We build feed-axis units for CNC machines and sell most of them to one large machine builder, which reopens our prices every year.
We need a three-phase AC servo motor with an absolute encoder to drive the ball screws.

1. Rating: 1.5 kW; 4.8 N m at 3,000 r/min, 9 N m at stall, 42 N m peak; 4,000 r/min at most. No brake.
2. Our drive stays: 200 V class, 5.6 A at the rated point, 11 A at stall, 52 A for one second. It supplies 5 V and a backup battery to the encoder.
3. Position: 18 bits a turn without backlash. Turns are counted with the power off.
4. Mounting: 130 mm square pad, 110 H7 bore, four M8 bolts on a 145 mm circle at 45 degrees, fitted from the motor's side.
5. Shaft: 24 h6, no keyway, 50 mm to its shoulder, tip 55 mm from the mounting face.
6. Shaft load: 980 N across the tip with 490 N thrust. Bearings last 10,000 hours at a mean 1,200 r/min.
7. Cables: our plugs fit a four-pin MS3102 size 18 and a ten-contact CM10 receptacle.
8. Space: 180 mm behind the mounting face; connectors up to 125 mm above the shaft's axis. Mass 9.5 kg at most, since one fitter lifts it.
9. Surroundings: 0 to 40 °C, coolant spray. IP67 except at the shaft, where machine oil must stay out. Class F insulation.
10. Service: the encoder is exchanged on the machine, without opening the motor or setting the commutation again.
11. Volume and price: 30,000 a year at EUR 240 delivered, falling 2% a year.
12. The maker should have CNC machining, grinding, presses, winding and electronics assembly, with suppliers for castings, forgings, extrusions, mouldings, sintered parts, sheet metal, rubber and surface treatment.

# The design

**What the brief fixes**

1. **Load cases.** The bearings see 980 N at the tip with 490 N thrust. The housing must hold 42 N m. At the rated point the winding has only 5.6 A, so torque per ampere sizes the magnetic parts. Spray, machine oil and encoder exchange shape the housing.

**Torque within 180 mm**

2. **Coils on single teeth.** A distributed winding needs about 25 mm of coil end on each side. Coils round single teeth need 11.5 mm. With the same stack, the distributed winding would bring the motor from 170.5 to about 198 mm behind the face, over the limit. I take twelve teeth and eight poles.

3. **Separate teeth.** In a one-piece ring the 2.4 mm slot mouth is too narrow for a needle that guides 1.5 mm wire. Twelve stamped segments are wound in the open, by machine, which the price needs. The cost is twelve seams, which the frame must close.

4. **Turns and torque.** Each coil has 24 turns of 1.4 mm wire, with four coils in series per phase. Teeth 11 mm wide in a 74 mm stack at about 1.5 T link 96 × 814 mm² × 1.5 T = 0.117 Wb. Torque at 5.6 A is 1.5 × 4 × 0.117 × 7.9 = 5.5 N m with cool magnets. A phase has 20 m of wire, or 0.22 ohm, so stall at 11 A makes 3 × 11² × 0.22 = 80 W of heat in cold copper. Line EMF is about 180 V at 3,000 r/min and 240 V at 4,000, so the drive must weaken the field from about 3,200.

5. **Rotor.** Sixteen NdFeB magnets sit in two rows on a laminated core. At 4,000 r/min each pulls outward with 0.025 kg × 0.0351 m × 419² = 154 N. A glass wrap backs up the bond. It measures 76.6 mm in a 78 mm bore, which leaves 0.7 mm of air. Cogging repeats every 15 degrees, so the rows are offset by 7.5. The magnet seats stand 3.75 degrees off the key, and turning one pack over gives the offset. One stamping die does for both packs, which the price favours over two.

**Holding the stator**

6. **Aluminium housing.** Frame, flange, cover and bracket weigh an estimated 1.75 kg. In cast iron they would add nearly 3 kg and pass the 9.5 kg limit. The frame is a 6063 extrusion, 127 mm across and 88 mm long. Its corners are relieved, so the M8 heads reach the flange from behind.

7. **Shrink fit.** The closed ring is 0.16 mm over the frame's 118 mm bore, and the frame goes on at 200 °C. Aluminium outgrows the core by 0.00135 mm per kelvin, so about 0.05 mm is left at 100 °C, and 0.015 at the top of the bore's H7. A 4 mm pin clocks the ring.

**Shaft and bearings**

8. **6206 in front, 6204 behind.** Their centres are 100 mm apart, and the tip is 70 mm ahead of the front one. The front bearing carries 980 × 170 / 100 = 1,666 N. With 490 N thrust and 90 N preload its equivalent load is about 1,920 N, and (19,500 / 1,920)³ gives 1,048 million turns, or 14,600 hours at 1,200 r/min. A 6306 would last longer than the brief asks, and its 72 mm ring would break into the cover's M4 screws on their 76 mm circle.

9. **Location.** Collar and circlip hold the front inner ring. The cover stands 0.2 mm off the flange, so it clamps the outer ring. The rear bearing slides against a wave washer, because shaft and housing expand differently.

10. **Shaft.** C45. Bending at the 24 mm step is 980 N × 50 mm, or 36 MPa; 42 N m adds 15 MPa of shear. The seal runs at 6.3 m/s on a hardened, ground 30 mm land. It is FKM, with its sprung lip toward the machine's oil.

**An encoder that comes off**

11. **A unit of its own.** A disc on the motor's shaft would save two bearings and a coupling, but exchanging it would mean setting a 0.4 mm reading gap and the commutation on the machine. So the encoder has its own shaft in two 688 bearings, and four M4 screws stay reachable through notches in its cap.

12. **Oldham coupling.** Its PEEK slider has 3.96 mm slots on 4 mm dogs, so there is no backlash when new. Both hubs are one sintered part, clocked by flats. The encoder's zero is stored with its dogs on a mark. If it goes on half a turn out, commutation still holds, since 180 degrees is two whole electrical cycles with eight poles; the axis is referenced after any exchange, since a new encoder has its own turn count.

13. **Reading.** 1,024 lines interpolated 256 times give 18 bits. A magnet on the shaft's end lets the main board count turns on the battery.

**Keeping coolant out**

14. **Joints.** Five O-rings close cover, frame ends, encoder base and cap. Three flat gaskets close the connector box and the receptacles. The cap is moulded PBT with its O-ring seat moulded in; an aluminium one would need machining, which the price speaks against.

15. **Wiring.** Three phase leads run from the power receptacle through a low box to a keyed plug on the connection board. Earth has its own screw on bare metal in the bracket. Eight thin wires join the signal receptacle to the main board. The battery stays at the drive.

**Making, at 30,000 a year**

- Flange and rear bracket: A356, gravity die-cast for their thick lugs, then turned and drilled; the bracket's pad is milled.
- Cover, connector box, encoder base: A380, pressure die-cast, machined on fits and sealing faces, but for the box's gasket recess.
- Frame: sawn from extrusion; stator seat and both registers bored in one chucking.
- Laminations: 0.5 mm M400-50A, stamped and interlocked in the die.
- Shaft: turned, milled, hardened on the seal land, ground. Encoder shaft: 303, turned, milled and ground.
- Hubs: sintered, dogs ground. Slider: moulded, slots milled.
- Insulators, holder ring, cap: moulded PBT-GF30. Slot liners, box gasket and labels: die-cut. Balance plates: 304, blanked. Boards: FR4, etched and fitted with their parts.
- Bought: bearings, seals, magnets, wire, resin, receptacles, code disc, LED, photodiode array, screws.

**Assembly**

1. Fit insulators and liners to each pack, wind it, fold the flaps over the coil.
2. Close the ring, press the pin into the frame, shrink the frame on, seal the pin, pot the coils, solder the connection board on.
3. Build the rotor: packs, magnets, wrap; magnetise and balance. Press on the rear bearing and hub.
4. Fit flange, front bearing, circlip and cover. Tighten the cover to 0.8 N m, about 1 kN a screw; more would bend cover and lip.
5. Guide the rotor into the stator on a fixture and screw the flange down.
6. Wire the bracket on the bench, plug in the leads, screw it on.
7. Trim the encoder, store its zero, close its cap, turn slot and dogs to their marks and screw it on.

**Check against the brief**

- Rated torque: 5.5 N m cool; an estimated 5.0 with magnets at 100 °C, before iron loss and seal drag. Not shown at 5.6 A.
- Stall: an estimated 9.9 N m hot, only a tenth above 9 and so still open at 11 A.
- Peak: about 47 N m cool, an estimated 42.6 hot. Unproven. A 66 mm stack would make only 38 hot, 10% short, and would also miss hot at the rated point with 4.5 and at stall with 8.8. The 74 mm stack and its magnets give 38 × 74 / 66 = 42.6 N m hot, and likewise 5.0 at the rated point and 9.9 at stall. The peak clears its 42 by only 1%, on an estimate, so all three are to be measured hot at the drive's currents. If any falls short, the stack must grow within the 9.5 mm and 0.6 kg left. The longer stack costs more copper, steel and magnet, and the drive must weaken the field sooner. The frame's grip on the stator at 100 °C is to be tested at this torque.
- 4,000 r/min: to be tested with the drive's field weakening, against about 240 V of line EMF. The buyer must still confirm that the drive can do this; otherwise the buyer must accept a top speed of about 3,200, since fewer turns would miss the torque at the drive's currents.
- 18 bits, turn count: to be tested, once the buyer has given the drive's encoder protocol. Backlash: none at first, by the slider's 0.04 mm grip; wear and creep in the heat to be tested.
- Mounting, shaft, receptacles: met, with a 130 mm flange, 110 h7 pilot, four 9 mm holes for M8 on 145 mm, plain 24 h6 shaft 50 mm to its shoulder and 55 to the face, MS3102 size 18 and ten-contact CM10.
- Shaft load: met by calculation, 36 MPa at the step and 26 in the circlip groove, or 130 with a notch factor of 5, against about 200 for C45 in fatigue. Bearing life: met, 14,600 h against 10,000. At a steady 3,000 r/min under full load it is only about 5,800 h.
- Length 170.5 mm of 180, height 111.5 mm of 125, mass 8.9 kg of 9.5: met.
- IP67, oil sealing: to be tested.
- Class F: wire, resin and slot liners are of that class; PBT-GF30 and FR4 are commonly rated below its 155 °C, so the connection board needs a grade listed for that, and the insulators such a grade or PPS. The heat run, in 40 °C air, is to be tested. The housing may reach 100 °C, which is hard on the encoder's electronics; their parts must be rated for it. It also burns a hand at a touch, so the frame's warning label says so, and the motor's instructions must ask for a place behind the machine's covers, opened only once the motor has cooled. The axis unit's manual must pass this on; the buyer has yet to agree.
- Encoder exchange: met for access, with four screws and marks; how closely the commutation angle repeats is to be tested.
- Price: not costed; that must be done against EUR 240, falling 2% a year, before tooling. Machine-wound segments, one rotor die, common hubs and the moulded cap serve it.

design.py (build123d, millimetres) builds the pieces and their assembly, and ends with product, the parts list, where each made piece names the folder of its shop programs. Its other words: bodies: what moves as one, the first standing still; joins: how the copies of a body hold; joints: a tree, each at 0 in the pose drawn; cables: drawn only; order: each copy with the way it comes from, and how far; show: about six seconds of the product at work; stands: false if it is held, hung or bolted down; mounted: what a wall, door or bench holds; part_of: the larger machine; in_place: wound, tied or threaded where it sits; carries: the load of its use; yearly: how many are made in a year; spec: the ratings, loads, sizes and flows of such a product; drives: what moves each axis; tools: tool points with their payload; tolerances: datums, sizes and fits that matter, by piece. Part 1 of 3:

FILE: design.py
"""AC servo motor, 130 mm flange, 1.5 kW, with a bolt-on absolute encoder."""

import math
from functools import cache

from build123d import *


# Motor coordinates: z runs along the shaft from the mounting face to the encoder, and y points up.
# Contours are lists of (radius, z) or (x, y); a third number rounds that corner.

# ---------------------------------------------------------------- general
STOCK, POURED_STOCK = 0.5, 1.1  # on machined faces: of pressure die castings, of gravity die castings
DRAFT, CORE_DRAFT = 1, 2
LEAD_IN = 0.5
EDGE_BREAK = 0.4  # round the turned faces that a hand meets
SPIGOT, SPIGOT_PLAY = 3, 0.03
CORD, REBATE_W, REBATE_DEEP = 1.5, 2.1, 1.15  # O-ring seats, 23% squeeze
GASKET_T, GASKET_GAP, BOX_GASKET_T, BOX_GASKET_GAP = 1.0, 0.8, 2, 1.55
PITCH = {2: 0.4, 2.5: 0.45, 3: 0.5, 4: 0.7, 5: 0.8}
CLEARANCE = {2: 2.4, 2.5: 2.9, 3: 3.4, 4: 4.5, 5: 5.5}
DRILL_POINT, TAP_RUN_OUT = 140, 2  # degrees; pitches of drilled hole under a thread

# ---------------------------------------------------------------- front flange and bearing cover
FLANGE_W, FLANGE_T, FLANGE_CORNER_D, FLANGE_CORNER_R, COLLAR_T = 130, 12, 165, 6, 5
AXIS_HEIGHT = FLANGE_W / 2
PILOT_D, PILOT_H = 109.98, 3  # 110 h7
MOUNT_PCD, MOUNT_D, MOUNT_CORE_D = 145, 9, 8.2  # for M8
TIE_PCD, TIE_ANGLE, TIE_M, TIE_THREAD = 136, 30, 5, 13  # the screws at both ends of the frame
NOTCH_W, NOTCH_DEEP = 14, 8
COVER_D, COVER_GAP, COVER_BACK_Z = 88, 0.5, 4
COVER_NIP, COVER_REBATE_DEEP = 0.2, 1.0  # the cover stands off the flange, so that its screws clamp even the narrowest bearing (16 -0.12)
COVER_SEAT_Z = COVER_BACK_Z + COVER_NIP
COVER_PCD, COVER_M, COVER_THREAD, COVER_NOTCH_W, COVER_NOTCH_Z = 76, 4, 8.5, 11, 1.2
POCKET_R0, POCKET_R1, POCKET_RIB, POCKET_SIDE, POCKET_DEEP, POCKET_DRAFT, POCKET_BLEND = 25.5, 40.5, 5, 10.5, 4.5, 12, 0.8
FLANGE_HOLLOW_D, FLANGE_WEB_Z, FLANGE_BOSS_D, FLANGE_STUD_Z, LIP_D, LIP_T = 111.6, 8.5, 70, 16, 55, 2
RIB_T, BOSS_D, LUG_CORE_D, LUG_CORE_AT = 3, 9, 8.5, (32.7, 56.7)
SEAL_D, SEAL_OD, SEAL_W, SEAL_GRIP = 30, 45, 7, 0.2  # ISO 6194
SEAL_RAMP, SEAL_RAMP_L = 1.3, 2.3  # the lip's way onto the shaft starts under the 27.5 of ISO 6194-1

# ---------------------------------------------------------------- frame and rear bracket
FRAME_W, FRAME_L, FRAME_FLAT, RELIEF_R, EDGE_R = 127, 88, 82, 11, 1
SIDE_GROOVE_Y, SIDE_GROOVE_W, SIDE_GROOVE_FLOOR, SIDE_GROOVE_DEEP = 25, 8.5, 6, 3.5
TOP_GROOVE_X, TOP_GROOVE_W, TOP_GROOVE_FLOOR, TOP_GROOVE_DEEP = (14.5, 20.5, 26.5), 4.2, 3.4, 2.5
INNER_GROOVE_X, INNER_GROOVE_W, INNER_GROOVE_FLOOR, INNER_GROOVE_DEEP = 9, 3.4, 2, 0.8  # shallow, over the thin of the wall
FRONT_REGISTER_D, STATOR_D = 116, 118
BRACKET_L = 27.5
FRAME_Z = FLANGE_T + COLLAR_T
BRACKET_Z = FRAME_Z + FRAME_L
ENCODER_Z = BRACKET_Z + BRACKET_L
BRACKET_HOLLOW_D, BRACKET_WALL, BRACKET_BOSS_D, BRACKET_HOLE_D = 112, 5, 55, 26
BRACKET_STUD_Z = 16.5  # the face of the screw bosses inside
EARTH_R, EARTH_ANGLE, EARTH_LUG_ANGLE, EARTH_M, EARTH_THREAD = 42, 160, 55, 4, 7.2
EARTH_SEAT_D, EARTH_SEAT_Z = 10, 17  # spot-faced, and left bare of paint

# ---------------------------------------------------------------- connector box and power receptacle
POWER_X, POWER_Z = -13.5, 109.5
PAD_W, PAD_Y = 58, 67.5
BOX_W, BOX_H, BOX_SKIRT = 37.5, 21, 3
BOX_BORE, BOX_FLOOR, BOX_CORE_D, BOX_CORE_H = 31.5, 3.3, 5.5, 9
WING_T, LEDGE_H, SPOT_D, SPOT_R, SPOT_DEEP = 4, 11, 8, 3, 0.5
WING_SCREW_X, WING_SCREW_PITCH, BOX_M, BOX_THREAD, PAD_THREAD = 25.5, 19, 3, 7.5, 6.4
WINDOW_W, WINDOW_L, WINDOW_R, WINDOW_H, BOX_GASKET_W, BOX_GASKET_L = 30, 17, 3, 8, 38, 24
POWER_W, POWER_T, POWER_HOLES, POWER_D, POWER_H, POWER_PITCH = 35, 3, 27, 28.6, 19.2, 25.4 / 18  # MS3102 size 18, thread 1 1/8-18 UNEF
POWER_BORE, POWER_BACK_D, POWER_BACK, POWER_PINS, POWER_TAIL = 24.4, 25.4, 4, 6.7, 8

# ---------------------------------------------------------------- stator
SLOTS, STACK_Z, STACK_L, SHEET = 12, 27.5, 74, 0.5
SHEETS = round(STACK_L / SHEET)
LOCK_D, LOCK_H, LOCK_GRIP = 1.5, 0.3, 0.02  # half-sheared pegs: the die presses each sheet into the one before, and gives out whole packs
STATOR_LOCKS = [(45, 0), (55, 8), (55, -8)]
STATOR_BORE, TOOTH_W, NECK_X, TIP_R, YOKE_X, SLOT_OPENING = 78, 11, 41, 40.4, 52, 2.4
# The frame is shrunk on at 200 C. Each pack stands proud at its back and at its seams, so the closed ring is 0.08 + 12 x 0.02 / pi = 0.16 over the bore.
# The frame gains 0.00135 a kelvin on the core, which leaves 0.05 of grip at 100 C.
BACK_GRIP, SEAM_GRIP = 0.08, 0.02
FRONT_SWELL, REAR_SWELL = 0.03, 0.09  # the stator widens the frame's registers by so much, and the spigots are turned to suit
STATOR_PIN_D, STATOR_PIN_L, STATOR_PIN_Z, STATOR_PIN_GRIP, KEYWAY_X = 4, 6, 99, 0.02, 57.2  # it clocks the stator; the connector box's apron keeps it in
TONGUE_R, TONGUE_AT, PEG_X, PEG_W, PEG_L = 1, 56.4, 54, 2, 3  # the insulator's peg stands behind the tooth's root, clear of its flux
LINER_T, LINER_BEND, LINER_LAP = 0.25, 0.3, 2.5  # it runs on past each end of the stack, over the insulator: 2.5 of creepage from wire to iron
LINER_GAP, FLAP_END = 0.2, 41.5  # its flap is folded over the wound coil, so that two films lie between phases
SADDLE_R, INNER_CHEEK_X, INNER_CHEEK_W, INNER_CHEEK_H, OUTER_CHEEK_W, OUTER_CHEEK_H, CHEEK_T = 1.2, 39.4, 17, 9.2, 25, 11.5, 1.5
SADDLE_T = LINER_LAP + SADDLE_R
COIL_X0, COIL_X1, COIL_GAP = NECK_X + LINER_T + 0.05, YOKE_X - LINER_T - 0.15, LINER_GAP + 2 * LINER_T + 0.1
WIRE_D, TAIL_X, TAIL_Y, TAIL_HOLE = 1.4, 49.5, 6.6, 1.7  # 1.50 over the enamel: four layers of 6 turns
POTTING_OD, POTTING_INNER_H = 110.2, 9.5
BOARD_T, LINK_OD, LINK_ID = 1.6, 108, 60
LINK_Z = STACK_Z + STACK_L + OUTER_CHEEK_H
LEAD_SOCKET, LEAD_PLUG, LEAD_PITCH, LEAD_PIN, LEAD_HOLE = (18, 12, 8.6), (15.6, 20, 5.6), 5.7, 1.1, 1.8  # Mega-Fit, one row of three ways
LEAD_SOCKET_R, LEAD_SOCKET_ANGLE, LEAD_PLUG_IN, LEAD_D = 38.7, -15, 2, 2.6
LEADS = {"U": (1, 48), "V": (0, 44), "W": (-1, 40)}  # the way in the plug, and the radius that the lead lies on

# ---------------------------------------------------------------- rotor, but for the shaft's end
POLES, SKEW = 8, 7.5
MAGNET_SEAT, MAGNET_W, MAGNET_T, MAGNET_EDGE, MAGNET_L = 33, 23, 5, 1.6, STACK_L / 2
CORE_D, WRAP_D, PLATE_D, PLATE_T, ROTOR_LOCK_PCD = 71, 76.6, 74, 1.5, 52
SHAFT_D, SHAFT_OUT, SHAFT_USABLE, CENTRE_HOLE_D = 23.99, 55, 50, 5  # 24 h6
COLLAR_D, CORE_SEAT_D, BOND_GAP, REAR_SHOULDER_D, STUB_D = 38, 32, 0.08, 26, 8
KEY_W, KEY_H, KEY_L, KEY_SUNK = 10, 8, 63, 5  # DIN 6885
KEYSEAT_W, KEYSEAT_L = KEY_W - 0.03, KEY_L + 0.2  # P9
FRONT_BEARING, FRONT_BEARING_Z = (30, 62, 16), 7  # 6206
REAR_BEARING, REAR_BEARING_Z = (20, 47, 14), 108  # 6204
BEARING_GRIP, STUB_GRIP = 0.01, 0.006  # k5 on the journals
SEAT_PLAY, BONDED_PLAY = 0.02, 0.03  # of the outer rings: G6, so that the rear one slides; the encoder's are bonded
CLIP_T, CLIP_GROOVE, CLIP_SLOT = 1.5, 28.6, 1.6  # DIN 471
WAVE_OD, WAVE_ID, WAVE_T, WAVE_HIGH, WAVE_FREE = 46.6, 39.2, 0.6, 2.2, 4  # 50 N a mm
WAVE_PRESS = 0.15  # it is drawn so far into each seat

# ---------------------------------------------------------------- Oldham coupling
HUB_Z, HUB_D, HUB_L, HUB_BOSS_D, HUB_BOSS_L, HUB_GRIP = 122.5, 15, 4.5, 11, 1.5, 0.02
STUB_FLAT, FLAT_PLAY = 3.3, 0.02  # a flat on each stub clocks the dogs to the magnets, and to the encoder's zero
DOG_W, DOG_H, DOG_CHAMFER, SLIDER_L, SLIDER_BORE, SLIDER_FLOAT, SLOT_FLARE = 4, 2.9, 0.4, 7, 7.4, 0.4, 0.35  # the dogs find their slots from 5 degrees off
BRACKET_MARK_AT, BASE_MARK_AT, MARK_DEEP = (0, 17), (0, 9), 0.4  # slot and dogs are turned to these dimples before the encoder goes on
SLOT_W = DOG_W - 0.04  # the slider grips the dogs, so that the encoder has no backlash
SLIDER_Z = HUB_Z + HUB_L + SLIDER_FLOAT
ENCODER_BEARING = (8, 16, 5)  # 688
SHIM_OD, SHIM_ID, SHIM_T = 10.5, 8.05, 1  # between the inner rings: the hub's press goes through it to the shaft's collar, and past the balls
PRELOAD_OD, PRELOAD_ID, PRELOAD_T, PRELOAD_FREE, PRELOAD_PRESS = 15.6, 12.8, 0.2, 1.6, 0.1  # a wave washer between the outer rings, 20 N
ENCODER_BEARING_Z = SLIDER_Z + SLIDER_L + SLIDER_FLOAT + HUB_L

# ---------------------------------------------------------------- encoder, outside
BASE_W, BASE_FLAT, BASE_T = 84, 54, 6
ENCODER_PCD, BASE_SCREW_ANGLE, BASE_M, BASE_THREAD, CAP_SCREW_ANGLE, CAP_M = 90, 40, 4, 8, 55, 3
CAP_Z = ENCODER_Z + BASE_T
CAP_D, CAP_L, CAP_WALL, CAP_RIM_T, CAP_EDGE_R, CAP_NOTCH_W, CAP_GATE_D = 78, 32, 2.35, 6, 2.5, 9, 2.4
CAP_RIM_R, CAP_ROOT_R, PEDESTAL_BLEND = 0.8, 1, 2
SIGNAL_W, SIGNAL_T, SIGNAL_HOLES, SIGNAL_D, SIGNAL_H = 24, 1.5, 18, 15, 8.8  # CM10, ten contacts
SIGNAL_BACK_D, SIGNAL_BACK, SIGNAL_TAIL, SIGNAL_GASKET_T, SIGNAL_GASKET_GAP = 13, 4, 6.5, 0.5, 0.4
SIGNAL_Y, SIGNAL_Z = 41.7, CAP_Z + CAP_L - SIGNAL_W / 2
SIGNAL_PILOT_D, SIGNAL_PILOT_DEEP = 1.8, 5.2
CAP_RIM_CORE = [(3.5, 40.4, 0.7), (21, 35, 1), (21, 40.4, 1)]
LABEL_T = 0.2
ENCODER_LABEL, ENCODER_LABEL_Y, LABEL_RECESS = (53, 16), 14, (60, 12)
FRAME_LABEL, WARNING_LABEL_Z, RATING_LABEL_Z = (29, 25), 52.5, 66

# ---------------------------------------------------------------- encoder, inside
BASE_PILOT_D, BASE_WALL, BASE_HUB_D, BASE_LIP_D, CAP_SPIGOT_D, CAP_SPIGOT_H = 62, 3.5, 22, 13.4, 73, 3
BEARINGS_TOP_Z = ENCODER_BEARING_Z + 2 * ENCODER_BEARING[2] + SHIM_T
DETECTOR_T, DECK_HUB_D, DECK_WELL_D, DECK_WELL_DEEP, TAIL_ROOM = 1.0, 24, 21, 0.6, (12.5, 4, 1.5)
HUB_TOP_Z = BEARINGS_TOP_Z + DECK_WELL_DEEP
DECK_Z = HUB_TOP_Z - DETECTOR_T
# 1024 lines, 0.117 apart, are interpolated 256 times for 18 bits. Light parallel within 0.04 rad blurs them by a quarter of a line on its way to the diodes.
ARRAY_W, ARRAY_T, READ_GAP, DISC_LINES = 4, 0.9, 0.4, 1024
DISC_D, DISC_BORE, DISC_T, DISC_SEAT_D, DISC_Z, TRACK_R = 46, 12, 1, 20, HUB_TOP_Z + ARRAY_T + READ_GAP, 19
HOLDER_ID, HOLDER_H, HOLDER_WALL, HOLDER_PCD, HOLDER_M, HOLDER_THREAD = 49.2, 9, 1.8, 56, 2.5, 6.5
HOLDER_PEG_D, HOLDER_PEG_L, HOLDER_PEG_HOLE, HOLDER_PEG_DEEP = 1.5, 1.5, 1.6, 2
MAIN_Z = DECK_Z + HOLDER_H
MAIN_D, MAIN_FLAT_Y, PLUG_Y = 64, 26, 21
SOCKET, PLUG, PLUG_PITCH = (13.3, 4.2, 4.25), (11.3, 5.7, 3), 1.25  # JST GH, eight ways
TURN_MAGNET_D, TURN_MAGNET_T, TURN_MAGNET_Z = 8, 3, MAIN_Z - 4
DETECTOR_W, DETECTOR_Y0, DETECTOR_Y1, DETECTOR_PLAY = 24, -31.3, -10, 0.05
# The detector's screws stand outside the disc and the holder, under notches in the main board: it is trimmed on its signals, then tightened.
DETECTOR_SCREWS, DETECTOR_M, DETECTOR_THREAD, DRIVER_NOTCH_W = [(-9, -27.4), (9, -27.4)], 2, 4.8, 5
HEADER_Y, HEADER_PINS, HEADER_PITCH, HEADER_HOLE = -29.3, 8, 1.27, 0.65
HEADER_W, HEADER_PIN, HEADER_POST, STRIP_H = 2.1, 0.4, 3, 4.3
LED_D, LED_RIM_D, LED_RIM_T, LED_CAN, LED_H, LED_STANDOFF, LED_LEGS, LED_HOLE = 4.7, 5.4, 0.3, 3.8, 4.8, 0.4, 2.54, 0.9  # TO-46, with a lens


# ================================================================ helpers
def polar(radius, angle):
    return radius * math.cos(math.radians(angle)), radius * math.sin(math.radians(angle))


def four(pcd, angle):
    return [polar(pcd / 2, angle + 90 * k) for k in range(4)]


def lean(height, angle):
    return height * math.tan(math.radians(angle))


def quartered(points):
    """One quarter of an outline, repeated all round."""
    turns = (lambda x, y: (x, y), lambda x, y: (-y, x), lambda x, y: (-x, -y), lambda x, y: (y, -x))
    return [(*turn(*p[:2]), *p[2:]) for turn in turns for p in points]


def corner(before, point, after):
    """Where a rounded corner begins, its middle, and where it ends."""
    tip = Vector(*point[:2])
    back, on = (Vector(*before[:2]) - tip).normalized(), (Vector(*after[:2]) - tip).normalized()
    half, radius = math.radians(back.get_angle(on)) / 2, point[2]
    return tip + back * (radius / math.tan(half)), tip + (back + on).normalized() * (radius / math.sin(half) - radius), tip + on * (radius / math.tan(half))


def outline(points):
    """A flat shape through the points, with its corners rounded."""
    corners = [corner(a, p, b) if len(p) == 3 else [Vector(*p)] for a, p, b in zip(points[-1:] + points[:-1], points, points[1:] + points[:1])]
    lines = [Edge.make_line(a[-1], b[0]) for a, b in zip(corners, corners[1:] + corners[:1]) if (b[0] - a[-1]).length > 1e-6]
    with BuildSketch() as shape:
        add(Face(Wire(lines + [Edge.make_three_point_arc(*c) for c in corners if len(c) == 3])))
    return shape.sketch


def spun(contour):
    """A contour of (radius, z), revolved about z."""
    with BuildPart() as body:
        revolve(Plane.XZ * outline(contour), Axis.Z)
    return body.part


def drafted(shape, z0, z1, angle):
    """A flat shape at z0, drawn to z1 and narrowing by the angle."""
    way = math.copysign(1, z1 - z0)
    with BuildPart() as body:
        extrude(Pos(0, 0, z0) * shape, abs(z1 - z0), dir=(0, 0, way))
        if angle:
            draft(body.faces().sort_by(Axis.Z)[1:-1], facing(z0, way), angle)
    return body.part


def disc(d):
    with BuildSketch() as shape:
        Circle(d / 2)
    return shape.sketch


def pad(width, length, radius):
    with BuildSketch() as shape:
        RectangleRounded(width, length, radius)
    return shape.sketch


def notch(width, at, angle):
    """A slot with a round end about a screw, open toward the angle."""
    with BuildSketch() as shape:
        with Locations(Location(at, angle)):
            Circle(width / 2)
            Rectangle(12, width, align=(Align.MIN, Align.CENTER))
    return shape.sketch


def drilled_depth(m, thread):
    return thread + TAP_RUN_OUT * PITCH[m]


def tapped_hole(m, thread):
    """A blind tapped hole from z = 0 down."""
    core, deep = (m - PITCH[m]) / 2, drilled_depth(m, thread)
    return spun([(0, 0), (m / 2, 0), (m / 2, -thread), (core, -thread), (core, -deep), (0, -deep - lean(core, 90 - DRILL_POINT / 2))])


def lamination(shape, locks, end=False):
    """A sheet with a peg above and a pit below at each lock. A pack's end sheet is pierced there instead, so that it doesn't hold on to the pack before it."""
    with BuildPart() as sheet:
        extrude(shape, SHEET)
        with Locations(*locks):
            Cylinder(LOCK_D / 2, SHEET if end else LOCK_H, align=UP, mode=Mode.SUBTRACT)
            if not end:
                with Locations((0, 0, SHEET)):
                    Cylinder((LOCK_D + LOCK_GRIP) / 2, LOCK_H, align=UP)
    return sheet.part


def rebate(radius, z, way, deep=REBATE_DEEP):
    """The mouth of a bore at z, with its O-ring seat and lead-in; the bore runs toward way."""
    floor = z + way * deep
    return [(radius + REBATE_W, z), (radius + REBATE_W, floor), (radius + 0.3, floor), (radius, floor + way * 0.3)]


def facing(z, way=1):
    """The plane across the axis at z, looking toward way."""
    return Plane((0, 0, z), x_dir=(1, 0, 0), z_dir=(0, 0, way))


def upward(x, y, z):
    """The plane that looks up, on top of the motor; its y points to the shaft's end."""
    return Plane((x, y, z), x_dir=(1, 0, 0), z_dir=(0, 1, 0))


def square(side):
    return [(sx * side / 2, sy * side / 2) for sx, sy in ((1, 1), (-1, 1), (-1, -1), (1, -1))]


UP = (Align.CENTER, Align.CENTER, Align.MIN)
DOWN = (Align.CENTER, Align.CENTER, Align.MAX)
MOUNT_HOLES, TIE_HOLES, COVER_HOLES = four(MOUNT_PCD, 45), four(TIE_PCD, TIE_ANGLE), four(COVER_PCD, 45)
EARTH_AT, LEAD_PADS = polar(EARTH_R, EARTH_ANGLE), {phase: polar(LEAD_SOCKET_R + way * LEAD_PITCH, LEAD_SOCKET_ANGLE) for phase, (way, _) in LEADS.items()}
LUG_CORES = quartered([LUG_CORE_AT])  # the lugs without a screw are cored out
HALF, FLAT = FRAME_W / 2, FRAME_FLAT / 2
CORNER = [(HALF, FLAT, EDGE_R), (FLAT, FLAT, RELIEF_R), (FLAT, HALF, EDGE_R)]  # relieved for the mounting bolts
BASE_HOLES, CAP_HOLES, HOLDER_HOLES = four(ENCODER_PCD, BASE_SCREW_ANGLE), four(ENCODER_PCD, CAP_SCREW_ANGLE), four(HOLDER_PCD, 45)
HOLDER_PEGS = four(HOLDER_ID + HOLDER_WALL - 0.15, 0)[:2]

# ================================================================ front flange
RECESS_R, FRONT_SEAT_R, FRONT_SPIGOT_R = COVER_D / 2 + COVER_GAP, (FRONT_BEARING[1] + SEAT_PLAY) / 2, (FRONT_REGISTER_D + FRONT_SWELL - SPIGOT_PLAY) / 2
LIP_Z = FRONT_BEARING_Z + FRONT_BEARING[2]
FLANGE_FACE = [(PILOT_D / 2 - LEAD_IN, -PILOT_H), (PILOT_D / 2, LEAD_IN - PILOT_H), (PILOT_D / 2, 0), (FLANGE_CORNER_D / 2 + 1, 0)]
FLANGE_BORE = [(RECESS_R + 0.3, -PILOT_H), (RECESS_R, 0.3 - PILOT_H), (RECESS_R, COVER_SEAT_Z), *rebate(FRONT_SEAT_R, COVER_SEAT_Z, 1, COVER_REBATE_DEEP), (FRONT_SEAT_R, LIP_Z), (LIP_D / 2 - 1, LIP_Z)]
FLANGE_BACK = [(FRONT_SPIGOT_R - LEAD_IN, FRAME_Z + SPIGOT), (FRONT_SPIGOT_R, FRAME_Z + SPIGOT - LEAD_IN), (FRONT_SPIGOT_R, FRAME_Z), (FLANGE_CORNER_D / 2 + 1, FRAME_Z)]


def flange_hollow():
    """The room in the flange's back, between the bearing boss and the spigot."""
    wall, boss, top = FLANGE_HOLLOW_D / 2, FLANGE_BOSS_D / 2, LIP_Z + LIP_T
    with BuildPart() as hollow:
        add(spun([(boss, top), (boss + 0.6, FLANGE_WEB_Z, 1.5), (RECESS_R + 4, FLANGE_WEB_Z, 1.5), (RECESS_R + 4.4, 2.5, 1.5), (wall - 0.7, 2.5, 1.5), (wall, FRAME_Z + SPIGOT), (wall, top)]))
        with PolarLocations((wall + boss) / 2, 8):
            add(drafted(pad(wall - boss + 4, RIB_T + 1, 0.5), 0, FLANGE_T + 1, CORE_DRAFT), mode=Mode.SUBTRACT)
        with Locations(*COVER_HOLES):
            add(drafted(disc(BOSS_D + 0.6), FLANGE_WEB_Z - 1, FLANGE_STUD_Z, CORE_DRAFT), mode=Mode.SUBTRACT)
    return hollow.part


@cache
def flange_casting():
    back, front, top = FRAME_Z + POURED_STOCK, -PILOT_H - POURED_STOCK, LIP_Z + LIP_T
    with BuildSketch() as plate:
        Rectangle(FLANGE_W, FLANGE_W)
        Circle(FLANGE_CORNER_D / 2, mode=Mode.INTERSECT)
        fillet(plate.vertices(), FLANGE_CORNER_R)
    with BuildPart() as casting:
        add(drafted(plate.sketch, FLANGE_T, -POURED_STOCK, DRAFT))
        add(drafted(outline(quartered(CORNER)), FLANGE_T, back, 1.5))
        add(drafted(disc(PILOT_D + 2.4 * POURED_STOCK), -POURED_STOCK, front, CORE_DRAFT))
        add(drafted(disc(FRONT_REGISTER_D + 2.4 * POURED_STOCK), back, FRAME_Z + SPIGOT, CORE_DRAFT))
        add(drafted(disc(FLANGE_BOSS_D + 2), back, top, 0))
        add(flange_hollow(), mode=Mode.SUBTRACT)
        seat = COVER_SEAT_Z - POURED_STOCK
        add(spun([(0, front), (RECESS_R - 1, front), (RECESS_R - 1.3, seat, 1.5), (FRONT_SEAT_R - 1, seat), (FRONT_SEAT_R - 1.7, LIP_Z - POURED_STOCK, 1.2),
                  (LIP_D / 2 + 0.15, LIP_Z - POURED_STOCK), (LIP_D / 2, top), (0, top)]), mode=Mode.SUBTRACT)
        for k, hole in enumerate(TIE_HOLES):
            add(drafted(notch(NOTCH_W, hole, 90 * k), -POURED_STOCK, NOTCH_DEEP, CORE_DRAFT), mode=Mode.SUBTRACT)
        with Locations(*MOUNT_HOLES):
            add(drafted(disc(MOUNT_CORE_D), -POURED_STOCK, FLANGE_T, CORE_DRAFT), mode=Mode.SUBTRACT)
        with Locations(*TIE_HOLES):
            add(drafted(disc(CLEARANCE[TIE_M] - 0.5), back, NOTCH_DEEP, 3), mode=Mode.SUBTRACT)
        with Locations(*LUG_CORES):
            add(drafted(disc(LUG_CORE_D), back, 4, 3), mode=Mode.SUBTRACT)
    return casting.part


def make_front_flange():
    rim, front, back = FLANGE_CORNER_D / 2 + 1, -PILOT_H - 2, FRAME_Z + SPIGOT
    with BuildPart() as flange:
        add(flange_casting())
        add(spun([(0, front), (rim, front), *FLANGE_FACE[::-1], *FLANGE_BORE, (0, LIP_Z)]), mode=Mode.SUBTRACT)
        add(spun([*FLANGE_BACK, (rim, back)]), mode=Mode.SUBTRACT)
        with Locations(*MOUNT_HOLES):
            Hole(MOUNT_D / 2)
        with Locations(*TIE_HOLES):
            Hole(CLEARANCE[TIE_M] / 2)
        with Locations(facing(COVER_SEAT_Z, -1)), Locations(*COVER_HOLES):
            add(tapped_hole(COVER_M, COVER_THREAD), mode=Mode.SUBTRACT)
        chamfer(flange.edges().filter_by_position(Axis.Z, -0.01, 0.01).filter_by(lambda edge: edge.position_at(0).length > PILOT_D / 2 + 1), EDGE_BREAK)  # rim, notches and mounting holes
    return flange.part


# ================================================================ bearing cover
COVER_SPIGOT_R, COVER_LAND_R, SEAL_SEAT_Z, COVER_HOLE_R = FRONT_SEAT_R - SPIGOT_PLAY, LIP_D / 2, SEAL_W + 0.3 - PILOT_H, 21
COVER_BACK = [(COVER_LAND_R - 1, FRONT_BEARING_Z), (COVER_SPIGOT_R - 0.3, FRONT_BEARING_Z), (COVER_SPIGOT_R, FRONT_BEARING_Z - 0.3), (COVER_SPIGOT_R, COVER_BACK_Z), (COVER_D / 2 + 1, COVER_BACK_Z)]
COVER_BORE = [(SEAL_OD / 2 + 0.3, -PILOT_H), (SEAL_OD / 2, 0.9 - PILOT_H), (SEAL_OD / 2, SEAL_SEAT_Z), (COVER_HOLE_R - 1, SEAL_SEAT_Z)]


def cover_pockets():
    with BuildSketch() as pockets:
        Circle(POCKET_R1)
        Circle(POCKET_R0, mode=Mode.SUBTRACT)
        for angle in (0, 90):
            Rectangle(COVER_D, POCKET_RIB, rotation=angle, mode=Mode.SUBTRACT)
            Rectangle(COVER_D, 2 * POCKET_SIDE, rotation=angle + 45, mode=Mode.SUBTRACT)
        fillet(pockets.vertices(), 2.5)
    return pockets.sketch


@cache
def cover_casting():
    face, back, top, relief = -PILOT_H, COVER_BACK_Z + STOCK, FRONT_BEARING_Z + STOCK, FRONT_BEARING_Z - 1
    with BuildPart() as casting:
        add(spun([(SEAL_OD / 2 - 0.3, face), (COVER_D / 2 - 0.25, face), (COVER_D / 2, back), (COVER_SPIGOT_R + 0.6, back), (COVER_SPIGOT_R + 0.4, top), (COVER_LAND_R, top),
                  (COVER_LAND_R - 1, relief, 0.8), (COVER_HOLE_R + 0.1, relief), (COVER_HOLE_R, SEAL_SEAT_Z - STOCK), (SEAL_OD / 2 - 0.7, SEAL_SEAT_Z - STOCK)]))
        for pocket in cover_pockets().faces():
            sunk = drafted(pocket, face, face + POCKET_DEEP, POCKET_DRAFT)
            add(sunk.fillet(0.9, sunk.edges().group_by(Axis.Z)[-1]), mode=Mode.SUBTRACT)
        for k, hole in enumerate(COVER_HOLES):
            add(drafted(notch(COVER_NOTCH_W, hole, 45 + 90 * k), face, COVER_NOTCH_Z, 8), mode=Mode.SUBTRACT)
        front = casting.faces().sort_by(Axis.Z)[0]  # all its edges are blended, but for the seal's bore
        fillet([edge for wire in front.wires() if len(wire.edges()) > 1 for edge in wire.edges()], POCKET_BLEND)
    return casting.part


def make_bearing_cover():
    with BuildPart() as cover:
        add(cover_casting())
        add(spun([*COVER_BACK, (COVER_D / 2 + 1, FRONT_BEARING_Z + 1), (COVER_LAND_R - 1, FRONT_BEARING_Z + 1)]), mode=Mode.SUBTRACT)
        add(spun([(0, -PILOT_H), *COVER_BORE, (0, SEAL_SEAT_Z)]), mode=Mode.SUBTRACT)
        with Locations(*COVER_HOLES):
            Hole(CLEARANCE[COVER_M] / 2)
    return cover.part


# ================================================================ frame (z = 0 at its front end)
EXTRUDED_BORE = FRONT_REGISTER_D - 2
FRAME_FRONT = rebate(FRONT_REGISTER_D / 2, 0, 1)
FRAME_BORE = [*rebate(STATOR_D / 2, FRAME_L, -1), (STATOR_D / 2, STACK_Z - FRAME_Z), (FRONT_REGISTER_D / 2, STACK_Z - FRAME_Z)]


def frame_section():
    """The extrusion's outline."""
    def groove(at, width, floor, deep):
        return [(at - width / 2, HALF, 0.4), (at - floor / 2, HALF - deep, 0.6), (at + floor / 2, HALF - deep, 0.6), (at + width / 2, HALF, 0.4)]

    side = [(across, along, r) for along, across, r in groove(SIDE_GROOVE_Y, SIDE_GROOVE_W, SIDE_GROOVE_FLOOR, SIDE_GROOVE_DEEP)]
    top = groove(INNER_GROOVE_X, INNER_GROOVE_W, INNER_GROOVE_FLOOR, INNER_GROOVE_DEEP) + [p for x in TOP_GROOVE_X for p in groove(x, TOP_GROOVE_W, TOP_GROOVE_FLOOR, TOP_GROOVE_DEEP)]
    quarter = [*side, *CORNER, *top[::-1]]
    half = quarter + [(-x, y, r) for x, y, r in quarter[::-1]]
    return outline(half + [(-x, -y, r) for x, y, r in half])


def make_frame():
    with BuildPart() as frame:
        extrude(frame_section(), FRAME_L)
        add(spun([(0, FRAME_L), *FRAME_BORE, *FRAME_FRONT[::-1], (0, 0)]), mode=Mode.SUBTRACT)
        with Locations(*TIE_HOLES), Locations(facing(0, -1), facing(FRAME_L)):
            add(tapped_hole(TIE_M, TIE_THREAD), mode=Mode.SUBTRACT)
        with Locations(upward(0, HALF, STATOR_PIN_Z - FRAME_Z)):
            Hole((STATOR_PIN_D - STATOR_PIN_GRIP) / 2, STATOR_PIN_L)
    return frame.part


# ================================================================ rear bracket (z = 0 on the frame)
REAR_SPIGOT_R, REAR_SEAT_R = (STATOR_D + REAR_SWELL - SPIGOT_PLAY) / 2, (REAR_BEARING[1] + SEAT_PLAY) / 2
BOSS_Z = REAR_BEARING_Z - BRACKET_Z - 0.5
WAVE_SEAT_Z = REAR_BEARING_Z + REAR_BEARING[2] + WAVE_HIGH - BRACKET_Z
BRACKET_RIM = math.ceil(math.hypot(POWER_X - PAD_W / 2, PAD_Y)) + 1
BRACKET_FRONT = [(REAR_SPIGOT_R - LEAD_IN, -SPIGOT), (REAR_SPIGOT_R, LEAD_IN - SPIGOT), (REAR_SPIGOT_R, 0), (BRACKET_RIM, 0)]
BRACKET_BORE = [(REAR_SEAT_R + LEAD_IN, BOSS_Z), (REAR_SEAT_R, BOSS_Z + LEAD_IN), (REAR_SEAT_R, WAVE_SEAT_Z), (WAVE_ID / 2 - 2, WAVE_SEAT_Z)]
BRACKET_BACK = [*rebate(BASE_PILOT_D / 2, BRACKET_L, -1), (BASE_PILOT_D / 2, BRACKET_L - SPIGOT), (BRACKET_HOLE_D / 2 - 1, BRACKET_L - SPIGOT)]
MARK_D = BASE_M - PITCH[BASE_M]
WING_MID_Z = BRACKET_Z + BRACKET_L / 2
WING_HOLES = [(sx * WING_SCREW_X, POWER_Z - WING_MID_Z + sy * WING_SCREW_PITCH / 2) for sx in (1, -1) for sy in (1, -1)]  # about the receptacle
WINDOW_AT = (0, POWER_Z - WING_MID_Z + 0.25)
PAD = upward(POWER_X, PAD_Y, POWER_Z - BRACKET_Z)


def bracket_hollow():
    """The room for the coil ends and the connection board, and the cored bearing seat."""
    wall, boss, floor = BRACKET_HOLLOW_D / 2, BRACKET_BOSS_D / 2, BRACKET_L - BRACKET_WALL
    step, cored = BASE_PILOT_D / 2 + 3.5, WAVE_SEAT_Z - POURED_STOCK
    with BuildPart() as hollow:
        add(spun([(0, -SPIGOT), (wall, -SPIGOT), (wall - 0.8, floor, 2), (step + 1.5, floor, 1), (step, floor - 2.5, 1), (boss + 0.7, floor - 2.5, 1.5), (boss, BOSS_Z), (REAR_SEAT_R - 1, BOSS_Z),
                  (REAR_SEAT_R - 1.6, cored, 1.5), (WAVE_ID / 2 - 1, cored), (WAVE_ID / 2 - 2, WAVE_SEAT_Z + 0.5), (BRACKET_HOLE_D / 2 + 0.3, WAVE_SEAT_Z + 0.5), (BRACKET_HOLE_D / 2, BRACKET_L - SPIGOT + POURED_STOCK), (0, BRACKET_L - SPIGOT + POURED_STOCK)]))
        with PolarLocations((wall + boss) / 2, 4, BASE_SCREW_ANGLE):
            add(drafted(pad(wall - boss + 3, RIB_T + 0.5, 0.5), floor + 1, BRACKET_STUD_Z + 1, CORE_DRAFT), mode=Mode.SUBTRACT)
        with Locations(*BASE_HOLES):
            add(drafted(disc(BOSS_D + 1), floor + 1, BRACKET_STUD_Z, CORE_DRAFT), mode=Mode.SUBTRACT)
        with Locations(EARTH_AT):
            add(drafted(disc(EARTH_SEAT_D), floor + 1, EARTH_SEAT_Z - POURED_STOCK, CORE_DRAFT), mode=Mode.SUBTRACT)
    return hollow.part


def bracket_window():
    """The leads' way out, formed by a slide."""
    return PAD * Pos(*WINDOW_AT) * drafted(pad(WINDOW_W, WINDOW_L, WINDOW_R), POURED_STOCK, -21, CORE_DRAFT)


@cache
def bracket_casting():
    back, left, right, top = BRACKET_L + POURED_STOCK, POWER_X - PAD_W / 2, POWER_X + PAD_W / 2, PAD_Y + POURED_STOCK
    shape = quartered(CORNER)
    shape[3:5] = [(right, HALF, 0.6), (right, top, 0.8), (left, top, 0.8), (left, FLAT, RELIEF_R - 1)]
    with BuildPart() as casting:
        add(drafted(outline(shape), -POURED_STOCK, back, DRAFT * 0.75))
        add(drafted(disc(STATOR_D + 2.4 * POURED_STOCK), -POURED_STOCK, -SPIGOT, CORE_DRAFT))
        add(bracket_hollow(), mode=Mode.SUBTRACT)
        add(drafted(disc(BASE_PILOT_D - 2 * POURED_STOCK), back, BRACKET_L - SPIGOT + POURED_STOCK, 3), mode=Mode.SUBTRACT)
        add(bracket_window(), mode=Mode.SUBTRACT)
        with Locations(*LUG_CORES):
            add(drafted(disc(LUG_CORE_D), -POURED_STOCK, BRACKET_L - BRACKET_WALL, CORE_DRAFT), mode=Mode.SUBTRACT)
        with Locations(*TIE_HOLES):
            add(drafted(disc(CLEARANCE[TIE_M] - 0.5), -POURED_STOCK, BRACKET_L / 2, CORE_DRAFT), mode=Mode.SUBTRACT)
            add(drafted(disc(CLEARANCE[TIE_M] - 0.5), back, BRACKET_L / 2, CORE_DRAFT), mode=Mode.SUBTRACT)
    return casting.part


def make_rear_bracket():
    with BuildPart() as bracket:
        add(bracket_casting())
        add(spun([*BRACKET_FRONT, (BRACKET_RIM, -SPIGOT)]), mode=Mode.SUBTRACT)
        add(spun([(WAVE_ID / 2 - 2, BOSS_Z), *BRACKET_BORE]), mode=Mode.SUBTRACT)
        add(spun([(BRACKET_HOLE_D / 2 - 1, BRACKET_L + 2), (BRACKET_RIM, BRACKET_L + 2), (BRACKET_RIM, BRACKET_L), *BRACKET_BACK]), mode=Mode.SUBTRACT)
        with Locations(*TIE_HOLES):
            Hole(CLEARANCE[TIE_M] / 2)
        with Locations(facing(BRACKET_L)), Locations(*BASE_HOLES):
            add(tapped_hole(BASE_M, BASE_THREAD), mode=Mode.SUBTRACT)
        with Locations(EARTH_AT), Locations(facing(EARTH_SEAT_Z, -1)):
            Cylinder(EARTH_SEAT_D / 2, 2 * POURED_STOCK, align=UP, mode=Mode.SUBTRACT)
            add(tapped_hole(EARTH_M, EARTH_THREAD), mode=Mode.SUBTRACT)
        with Locations((*BRACKET_MARK_AT, BRACKET_L - SPIGOT)):  # the mark is spotted with the encoder screws' drill
            add(spun([(0, 0), (MARK_D / 2, 0), (MARK_D / 2, -MARK_DEEP), (0, -MARK_DEEP - lean(MARK_D / 2, 90 - DRILL_POINT / 2))]), mode=Mode.SUBTRACT)
        with Locations(PAD):
            Box(PAD_W + 2, 2 * BRACKET_L, 2, align=UP, mode=Mode.SUBTRACT)
            with Locations(*WING_HOLES):
                add(tapped_hole(BOX_M, PAD_THREAD), mode=Mode.SUBTRACT)
        chamfer(bracket.faces().sort_by(Axis.Z)[-1].outer_wire().edges(), EDGE_BREAK)
    return bracket.part


# ================================================================ connector box (z = 0 on the pad, under the receptacle; y points to the shaft's end)
FOOT_Y = POWER_Z - WING_MID_Z


def box_window():
    return Pos(*WINDOW_AT) * drafted(pad(WINDOW_W, WINDOW_L, WINDOW_R), 0, WINDOW_H, 3)


def box_bore():
    return drafted(disc(BOX_BORE), BOX_H + STOCK, BOX_FLOOR, CORE_DRAFT)


@cache
def box_casting():
    wing, tower, skirt = PAD_W / 2, BOX_W / 2, BOX_W / 2 - (POWER_Z - BRACKET_Z) - 0.3
    side = [(wing + 1, 0), (wing + 1, WING_T), (tower + 2.8, WING_T, 1), (tower + 2.2, LEDGE_H - 3, 1.5), (tower - 1.5, LEDGE_H, 1)]
    with BuildPart() as casting:
        add(Pos(0, FOOT_Y) * drafted(pad(PAD_W, BRACKET_L, 1), 0, LEDGE_H + 1, 1.5))
        extrude(Plane.XZ * outline(side + [(-x, *rest) for x, *rest in side[::-1]]), BOX_W, both=True, mode=Mode.INTERSECT)
        add(drafted(pad(BOX_W, BOX_W, 2), 0, BOX_H + STOCK, 1.5))
        with BuildSketch(mode=Mode.PRIVATE) as apron:  # it hangs over the frame
            RectangleRounded(BOX_W, BOX_W, 2)
            with Locations((0, tower - skirt)):
                Rectangle(BOX_W, BOX_W, align=(Align.CENTER, Align.MAX), mode=Mode.SUBTRACT)
        add(drafted(apron.sketch, 0, -BOX_SKIRT, CORE_DRAFT))
        add(box_bore(), mode=Mode.SUBTRACT)
        with Locations(*square(POWER_HOLES)[:2]):  # cored out from below
            add(drafted(disc(BOX_CORE_D), -BOX_SKIRT, BOX_CORE_H, 3), mode=Mode.SUBTRACT)
        add(box_window(), mode=Mode.SUBTRACT)
        with Locations((0, FOOT_Y)):  # the gasket's recess
            add(drafted(pad(BOX_GASKET_W + 0.4, BOX_GASKET_L + 0.4, 3), 0, BOX_GASKET_GAP, 3), mode=Mode.SUBTRACT)
    return casting.part


def make_connector_box():
    with BuildPart() as box:
        add(box_casting())
        split(bisect_by=Plane.XY.offset(BOX_H), keep=Keep.BOTTOM)
        with Locations(facing(BOX_H)), Locations(*square(POWER_HOLES)):
            add(tapped_hole(BOX_M, BOX_THREAD), mode=Mode.SUBTRACT)
        with Locations(*WING_HOLES):
            Hole(CLEARANCE[BOX_M] / 2)
        for x, y in WING_HOLES:  # spot faces, run out to the corner
            with BuildSketch(Plane.XY.offset(WING_T - SPOT_DEEP)), Locations((x + math.copysign(SPOT_D - SPOT_R, x), y + math.copysign(SPOT_D / 2, y - FOOT_Y))):
                RectangleRounded(2 * SPOT_D, 2 * SPOT_D, SPOT_R)
            extrude(amount=1, mode=Mode.SUBTRACT)
    return box.part


def make_box_gasket():
    with BuildPart() as gasket:
        with BuildSketch():
            with Locations((0, FOOT_Y)):
                RectangleRounded(BOX_GASKET_W, BOX_GASKET_L, 3)
            with Locations(WINDOW_AT):
                RectangleRounded(WINDOW_W, WINDOW_L, WINDOW_R, mode=Mode.SUBTRACT)
        extrude(amount=BOX_GASKET_T)
    return gasket.part


# ================================================================ stator (a tooth lies along x; z = 0 on the stack's end)
HALF_SLOT = 180 / SLOTS

def beside_seam(along, off):
    """A point so far out along the seam between two segments, and so far off it."""
    (x, y), (dx, dy) = polar(along, HALF_SLOT), polar(off, HALF_SLOT - 90)
    return x + dx, y + dy


def to_seam(x, gap):
    """The half width at x that leaves this gap to the neighbour."""
    return lean(x, HALF_SLOT) - gap / 2 / math.cos(math.radians(HALF_SLOT))


TIP = beside_seam(TIP_R, SLOT_OPENING / 2)
NECK, ROOT = (NECK_X, TOOTH_W / 2), (YOKE_X, TOOTH_W / 2)


def segment_outline():
    side = [beside_seam(STATOR_BORE / 2 - 3, SLOT_OPENING / 2), (*TIP, 0.3), (*NECK, 0.5), (*ROOT, 0.5), (YOKE_X, to_seam(YOKE_X, -SEAM_GRIP)), beside_seam(STATOR_D / 2 + 5, -SEAM_GRIP / 2)]
    with BuildSketch() as segment:
        add(outline(side + [(x, -y, *r) for x, y, *r in side[::-1]]))
        Circle((STATOR_D + BACK_GRIP) / 2, mode=Mode.INTERSECT)
        Circle(STATOR_BORE / 2, mode=Mode.SUBTRACT)
        with Locations(polar(TONGUE_AT, HALF_SLOT)):  # tongue and groove line the segments up
            Circle(TONGUE_R)
        with Locations(polar(TONGUE_AT, -HALF_SLOT)):
            Circle(TONGUE_R + 0.05, mode=Mode.SUBTRACT)
        with Locations((PEG_X, 0)):
            RectangleRounded(PEG_W + 0.1, PEG_W + 0.1, 0.5, mode=Mode.SUBTRACT)
        with Locations((KEYWAY_X, 0)):  # the winder grips the pack here; the top segment's takes the frame's pin
            RectangleRounded(STATOR_PIN_L, STATOR_PIN_D + 0.06, 0.3, align=(Align.MIN, Align.CENTER), mode=Mode.SUBTRACT)
    return segment.sketch


def make_stator_lamination():
    return lamination(segment_outline(), STATOR_LOCKS)


def make_stator_end_lamination():
    return lamination(segment_outline(), STATOR_LOCKS, end=True)


def under_tip(y):
    """The point at y on the slope under the tooth's tip."""
    return NECK_X + (TIP[0] - NECK_X) * (y - NECK[1]) / (TIP[1] - NECK[1]), y


LINER_PATH = [under_tip(TIP[1] + 0.6), NECK, ROOT, (YOKE_X, to_seam(YOKE_X, LINER_GAP)), beside_seam(FLAP_END, LINER_GAP / 2)]  # its outer face
LINER_L = STACK_L + 2 * LINER_LAP


@cache
def make_slot_liner():
    """It lies under the tooth's tip, along its flank and under the yoke, and comes back over the coil."""
    with BuildPart() as liner:
        with BuildSketch():
            with BuildLine():
                FilletPolyline(*LINER_PATH, radius=LINER_BEND + LINER_T)
                offset(amount=LINER_T, side=Side.LEFT)
            make_face()
        extrude(amount=LINER_L / 2, both=True)
    return liner.part


COIL_HALF = TOOTH_W / 2 + LINER_T


@cache
def make_tooth_insulator():
    """It carries on the tooth's outline, so that the liners' ends lie on it."""
    half, tip = TOOTH_W / 2, under_tip(INNER_CHEEK_W / 2)
    cheek = [NECK, (*tip, 0.3), (tip[0] - 1.2, tip[1], 0.3), (INNER_CHEEK_X, half - 1)]
    with BuildPart() as insulator:
        with BuildSketch(Plane.YZ.offset(NECK_X - 0.5)):  # the saddle that the end turns lie on
            add(outline([(0.02 - half, 0), (half - 0.02, 0), (half - 0.05, SADDLE_T, SADDLE_R), (0.05 - half, SADDLE_T, SADDLE_R)]))
        extrude(amount=YOKE_X - NECK_X + 1)
        add(drafted(outline(cheek + [(x, -y, *r) for x, y, *r in cheek[::-1]]), 0, INNER_CHEEK_H, DRAFT / 2))
        add(Pos(YOKE_X + CHEEK_T / 2, 0) * drafted(pad(CHEEK_T, OUTER_CHEEK_W, 0.5), 0, OUTER_CHEEK_H, DRAFT * 0.75))
        add(Pos(PEG_X, 0) * drafted(pad(PEG_W + 0.4, 2 * PEG_W, 0.5), 0, CHEEK_T, DRAFT))
        add(Pos((NECK_X + YOKE_X) / 2, 0) * drafted(pad(YOKE_X - NECK_X - 1.6, TOOTH_W - 2 * CHEEK_T, 1), 0, SADDLE_T - CHEEK_T, CORE_DRAFT), mode=Mode.SUBTRACT)
        extrude(Pos(PEG_X, 0) * pad(PEG_W, PEG_W, 0.6), -PEG_L)  # square, so that it can't swivel
        chamfer(insulator.edges().group_by(Axis.Z)[0], 0.4)
    return insulator.part


@cache
def coil_envelope():
    """All that a coil goes round and fills; z = 0 in the middle of the stack."""
    with BuildPart() as envelope:
        for x in (COIL_X0, COIL_X1):
            build = to_seam(x, COIL_GAP) - COIL_HALF
            with BuildSketch(Plane.YZ.offset(x)):
                RectangleRounded(2 * (COIL_HALF + build), STACK_L + 2 * (SADDLE_T + build), SADDLE_R + build)
        loft(ruled=True)
        with Locations(*[(TAIL_X, y, STACK_L / 2) for y in (TAIL_Y, -TAIL_Y)]):
            Cylinder(WIRE_D / 2, OUTER_CHEEK_H + BOARD_T + 1, align=UP)
    return envelope.part


def make_coil():  # 24 turns of 1.4 mm wire, drawn as one body
    with BuildPart() as coil:
        add(coil_envelope())
        with BuildSketch(Plane.YZ.offset(COIL_X0 - 1)):
            RectangleRounded(2 * COIL_HALF, STACK_L + 2 * SADDLE_T, SADDLE_R)
        extrude(amount=COIL_X1 - COIL_X0 + 2, mode=Mode.SUBTRACT)
    return coil.part


TEETH = [360 / SLOTS * k for k in range(SLOTS)]
STACK_ENDS = (facing(STACK_L / 2), facing(-STACK_L / 2, -1))


def make_potting():
    """Poured in the frame, round a straight mandrel in the stator's bore, before the board goes on. In front it fills out to the frame's wall."""
    bore, rim, wall, wall_h = STATOR_BORE / 2, POTTING_OD / 2, FRONT_REGISTER_D / 2, STACK_Z - FRAME_Z - SPIGOT - 0.5
    crown = [(rim, OUTER_CHEEK_H), (COIL_X1 - 1, OUTER_CHEEK_H), (bore, POTTING_INNER_H), (bore, 0)]
    with BuildPart() as potting:
        for end, skirt in zip(STACK_ENDS, ([(rim, 0)], [(wall, 0), (wall, wall_h), (rim, wall_h)])):
            add(end * spun(skirt + crown))
        with BuildSketch():  # of the resin in the slots, only that which closes their mouths is drawn
            with PolarLocations(bore, SLOTS, HALF_SLOT):
                Rectangle(2, SLOT_OPENING - 0.1)
            Circle(bore, mode=Mode.SUBTRACT)
        extrude(amount=STACK_L / 2, both=True)
        with PolarLocations(0, SLOTS):
            add(coil_envelope(), mode=Mode.SUBTRACT)
            with Locations(*STACK_ENDS):
                add(make_tooth_insulator(), mode=Mode.SUBTRACT)
            with Locations(Rot(0, 0, 0), Rot(180, 0, 0)):
                add(make_slot_liner(), mode=Mode.SUBTRACT)
    return potting.part


def coil_tails(angle):
    """Where the start and the end of the coil at this angle stand."""
    return [polar(math.hypot(TAIL_X, TAIL_Y), angle + way * math.degrees(math.atan2(TAIL_Y, TAIL_X))) for way in (-1, 1)]


def make_connection_board():
    with BuildPart() as board:
        with BuildSketch():
            Circle(LINK_OD / 2)
            Circle(LINK_ID / 2, mode=Mode.SUBTRACT)
            with Locations(*[p for angle in TEETH for p in coil_tails(angle)]):
                Circle(TAIL_HOLE / 2, mode=Mode.SUBTRACT)
            with Locations(*LEAD_PADS.values()):
                Circle(LEAD_HOLE / 2, mode=Mode.SUBTRACT)
        extrude(amount=BOARD_T)
    return board.part


LEAD_WAYS, LEAD_PLUG_Z = [way * LEAD_PITCH for way, _ in LEADS.values()], LEAD_SOCKET[2] / 2


def lead_plug_room():
    """The plug's body, with the rib that keys it; it enters along -y."""
    with BuildPart() as room:
        with BuildSketch(Plane.XZ.offset(-LEAD_PLUG_IN)), Locations((0, LEAD_PLUG_Z)):
            Rectangle(LEAD_PLUG[0], LEAD_PLUG[2])
            with Locations((LEAD_PITCH / 2, LEAD_PLUG[2] / 2)):
                Rectangle(1.6, 1.4)
        extrude(amount=-LEAD_PLUG[1])
    return room.part


def make_lead_socket():
    """z = 0 on the connection board, over its row of pins; it opens toward +y."""
    with BuildPart() as socket:
        with Locations((0, LEAD_SOCKET[1] / 2 - LEAD_PLUG_IN)):
            Box(*LEAD_SOCKET, align=UP)
        add(lead_plug_room(), mode=Mode.SUBTRACT)
        with Locations(*[(x, 0) for x in LEAD_WAYS]):
            Box(LEAD_PIN, LEAD_PIN, BOARD_T + 0.6, align=DOWN)
    return socket.part


def make_lead_plug():  # its latch and contacts are not drawn
    with BuildPart() as plug:
        add(lead_plug_room())
        with BuildSketch(Plane.XZ.offset(-LEAD_PLUG_IN - LEAD_PLUG[1])), Locations(*[(x, LEAD_PLUG_Z) for x in LEAD_WAYS]):
            Circle(LEAD_D / 2 + 0.3)
        extrude(amount=LEAD_PLUG[1] / 2, mode=Mode.SUBTRACT)
    return plug.part


# ================================================================ rotor (the key lies toward +y)
FRONT_JOURNAL_R, REAR_JOURNAL_R, STUB_R = (FRONT_BEARING[0] + BEARING_GRIP) / 2, (REAR_BEARING[0] + BEARING_GRIP) / 2, (STUB_D + STUB_GRIP) / 2
CORE_SEAT_R = (CORE_SEAT_D - BOND_GAP) / 2
CORE_Z0, CORE_Z1, SHAFT_END_Z, STEP_Z = STACK_Z - PLATE_T, STACK_Z + STACK_L + PLATE_T + 1, HUB_Z + HUB_L, SHAFT_USABLE - SHAFT_OUT
STACK_MID_Z = STACK_Z + STACK_L / 2
REAR_CENTRE_D = 3.4
SHAFT_FRONT = [(SHAFT_D / 2 - 0.8, -SHAFT_OUT), (SHAFT_D / 2, 0.8 - SHAFT_OUT), (SHAFT_D / 2, STEP_Z, 1), (FRONT_JOURNAL_R - SEAL_RAMP, STEP_Z, 0.5), (FRONT_JOURNAL_R, STEP_Z + SEAL_RAMP_L, 2),
               (FRONT_JOURNAL_R, LIP_Z, 0.8), (COLLAR_D / 2, LIP_Z)]
SHAFT_REAR = [(STUB_R - 0.3, SHAFT_END_Z), (STUB_R, SHAFT_END_Z - 0.6), (STUB_R, HUB_Z), (REAR_JOURNAL_R - LEAD_IN, HUB_Z), (REAR_JOURNAL_R, HUB_Z - LEAD_IN),
              (REAR_JOURNAL_R, REAR_BEARING_Z, 0.8), (REAR_SHOULDER_D / 2, REAR_BEARING_Z), (REAR_SHOULDER_D / 2, CORE_Z1, 1), (CORE_SEAT_R - 0.8, CORE_Z1), (CORE_SEAT_R, CORE_Z1 - 0.8),
              (CORE_SEAT_R, CORE_Z0), (COLLAR_D / 2, CORE_Z0)]


def stub_flat(z0, z1):
    """What is milled off a stub, toward +y."""
    with BuildPart() as flat:
        with Locations((0, STUB_FLAT, z0)):
            Box(STUB_D, STUB_D / 2, z1 - z0, align=(Align.CENTER, Align.MIN, Align.MIN))
    return flat.part


def make_shaft():
    with BuildPart() as shaft:
        add(spun([(0, lean(CENTRE_HOLE_D / 2, 60) - SHAFT_OUT), (CENTRE_HOLE_D / 2, -SHAFT_OUT), *SHAFT_FRONT, *SHAFT_REAR[::-1],
                  (REAR_CENTRE_D / 2, SHAFT_END_Z), (0, SHAFT_END_Z - lean(REAR_CENTRE_D / 2, 60))]))
        with BuildSketch(Plane.XY.offset(FRONT_BEARING_Z)):  # the circlip's groove
            Circle(COLLAR_D / 2)
            Circle(CLIP_GROOVE / 2, mode=Mode.SUBTRACT)
        extrude(amount=-CLIP_SLOT, mode=Mode.SUBTRACT)
        with BuildSketch(upward(0, CORE_SEAT_D / 2 - KEY_SUNK, STACK_MID_Z)):
            SlotOverall(KEYSEAT_L, KEYSEAT_W, rotation=90)
        extrude(amount=KEY_H, mode=Mode.SUBTRACT)
        add(stub_flat(HUB_Z, SHAFT_END_Z), mode=Mode.SUBTRACT)
    return shaft.part


def make_key():
    with BuildPart() as key:
        with BuildSketch():
            SlotOverall(KEY_L, KEY_W, rotation=90)
        extrude(amount=KEY_H)
        chamfer(key.edges().filter_by(Plane.XY), 0.4)
    return key.part


def core_rim():
    """Eight seats between ribs, half the skew off the key: a pack that is turned over carries the other row of magnets."""
    with BuildSketch() as rim:
        Circle(CORE_D / 2)
        with PolarLocations(MAGNET_SEAT, POLES, SKEW / 2):
            Rectangle(MAGNET_T, MAGNET_W + 0.2, align=(Align.MIN, Align.CENTER), mode=Mode.SUBTRACT)
    return rim.sketch


def rotor_outline():
    with BuildSketch() as sheet:
        add(core_rim())
        Circle(CORE_SEAT_D / 2, mode=Mode.SUBTRACT)
        RectangleRounded(KEY_W + 0.1, CORE_SEAT_D / 2 - KEY_SUNK + KEY_H + 0.3, 0.4, align=(Align.CENTER, Align.MIN), mode=Mode.SUBTRACT)
    return sheet.sketch


ROTOR_LOCKS = four(ROTOR_LOCK_PCD, 45)


def make_rotor_lamination():
    return lamination(rotor_outline(), ROTOR_LOCKS)


def make_rotor_end_lamination():
    return lamination(rotor_outline(), ROTOR_LOCKS, end=True)


def make_balance_plate():
    with BuildPart() as plate:
        with BuildSketch():
            Circle(PLATE_D / 2)
            Circle(CORE_SEAT_D / 2 + 0.05, mode=Mode.SUBTRACT)
        extrude(amount=PLATE_T)
    return plate.part


def loaf():
    """A magnet's section, on its seat at +x."""
    edge, half = MAGNET_SEAT + MAGNET_EDGE, MAGNET_W / 2
    with BuildSketch() as section:
        with BuildLine():
            Polyline((edge, half), (MAGNET_SEAT, half), (MAGNET_SEAT, -half), (edge, -half))
            ThreePointArc((edge, -half), (MAGNET_SEAT + MAGNET_T, 0), (edge, half))
        make_face()
    return section.sketch


def make_magnet():
    with BuildPart() as magnet:
        extrude(loaf(), MAGNET_L)
    return magnet.part


def make_wrap():
    with BuildPart() as wrap:
        with BuildSketch():
            Circle(WRAP_D / 2)
            Circle(CORE_D / 2, mode=Mode.SUBTRACT)
            with PolarLocations(0, POLES, SKEW / 2):
                add(loaf(), mode=Mode.SUBTRACT)
        row = extrude(amount=MAGNET_L)
        add(row.rotate(Axis.Y, 180))
    return wrap.part
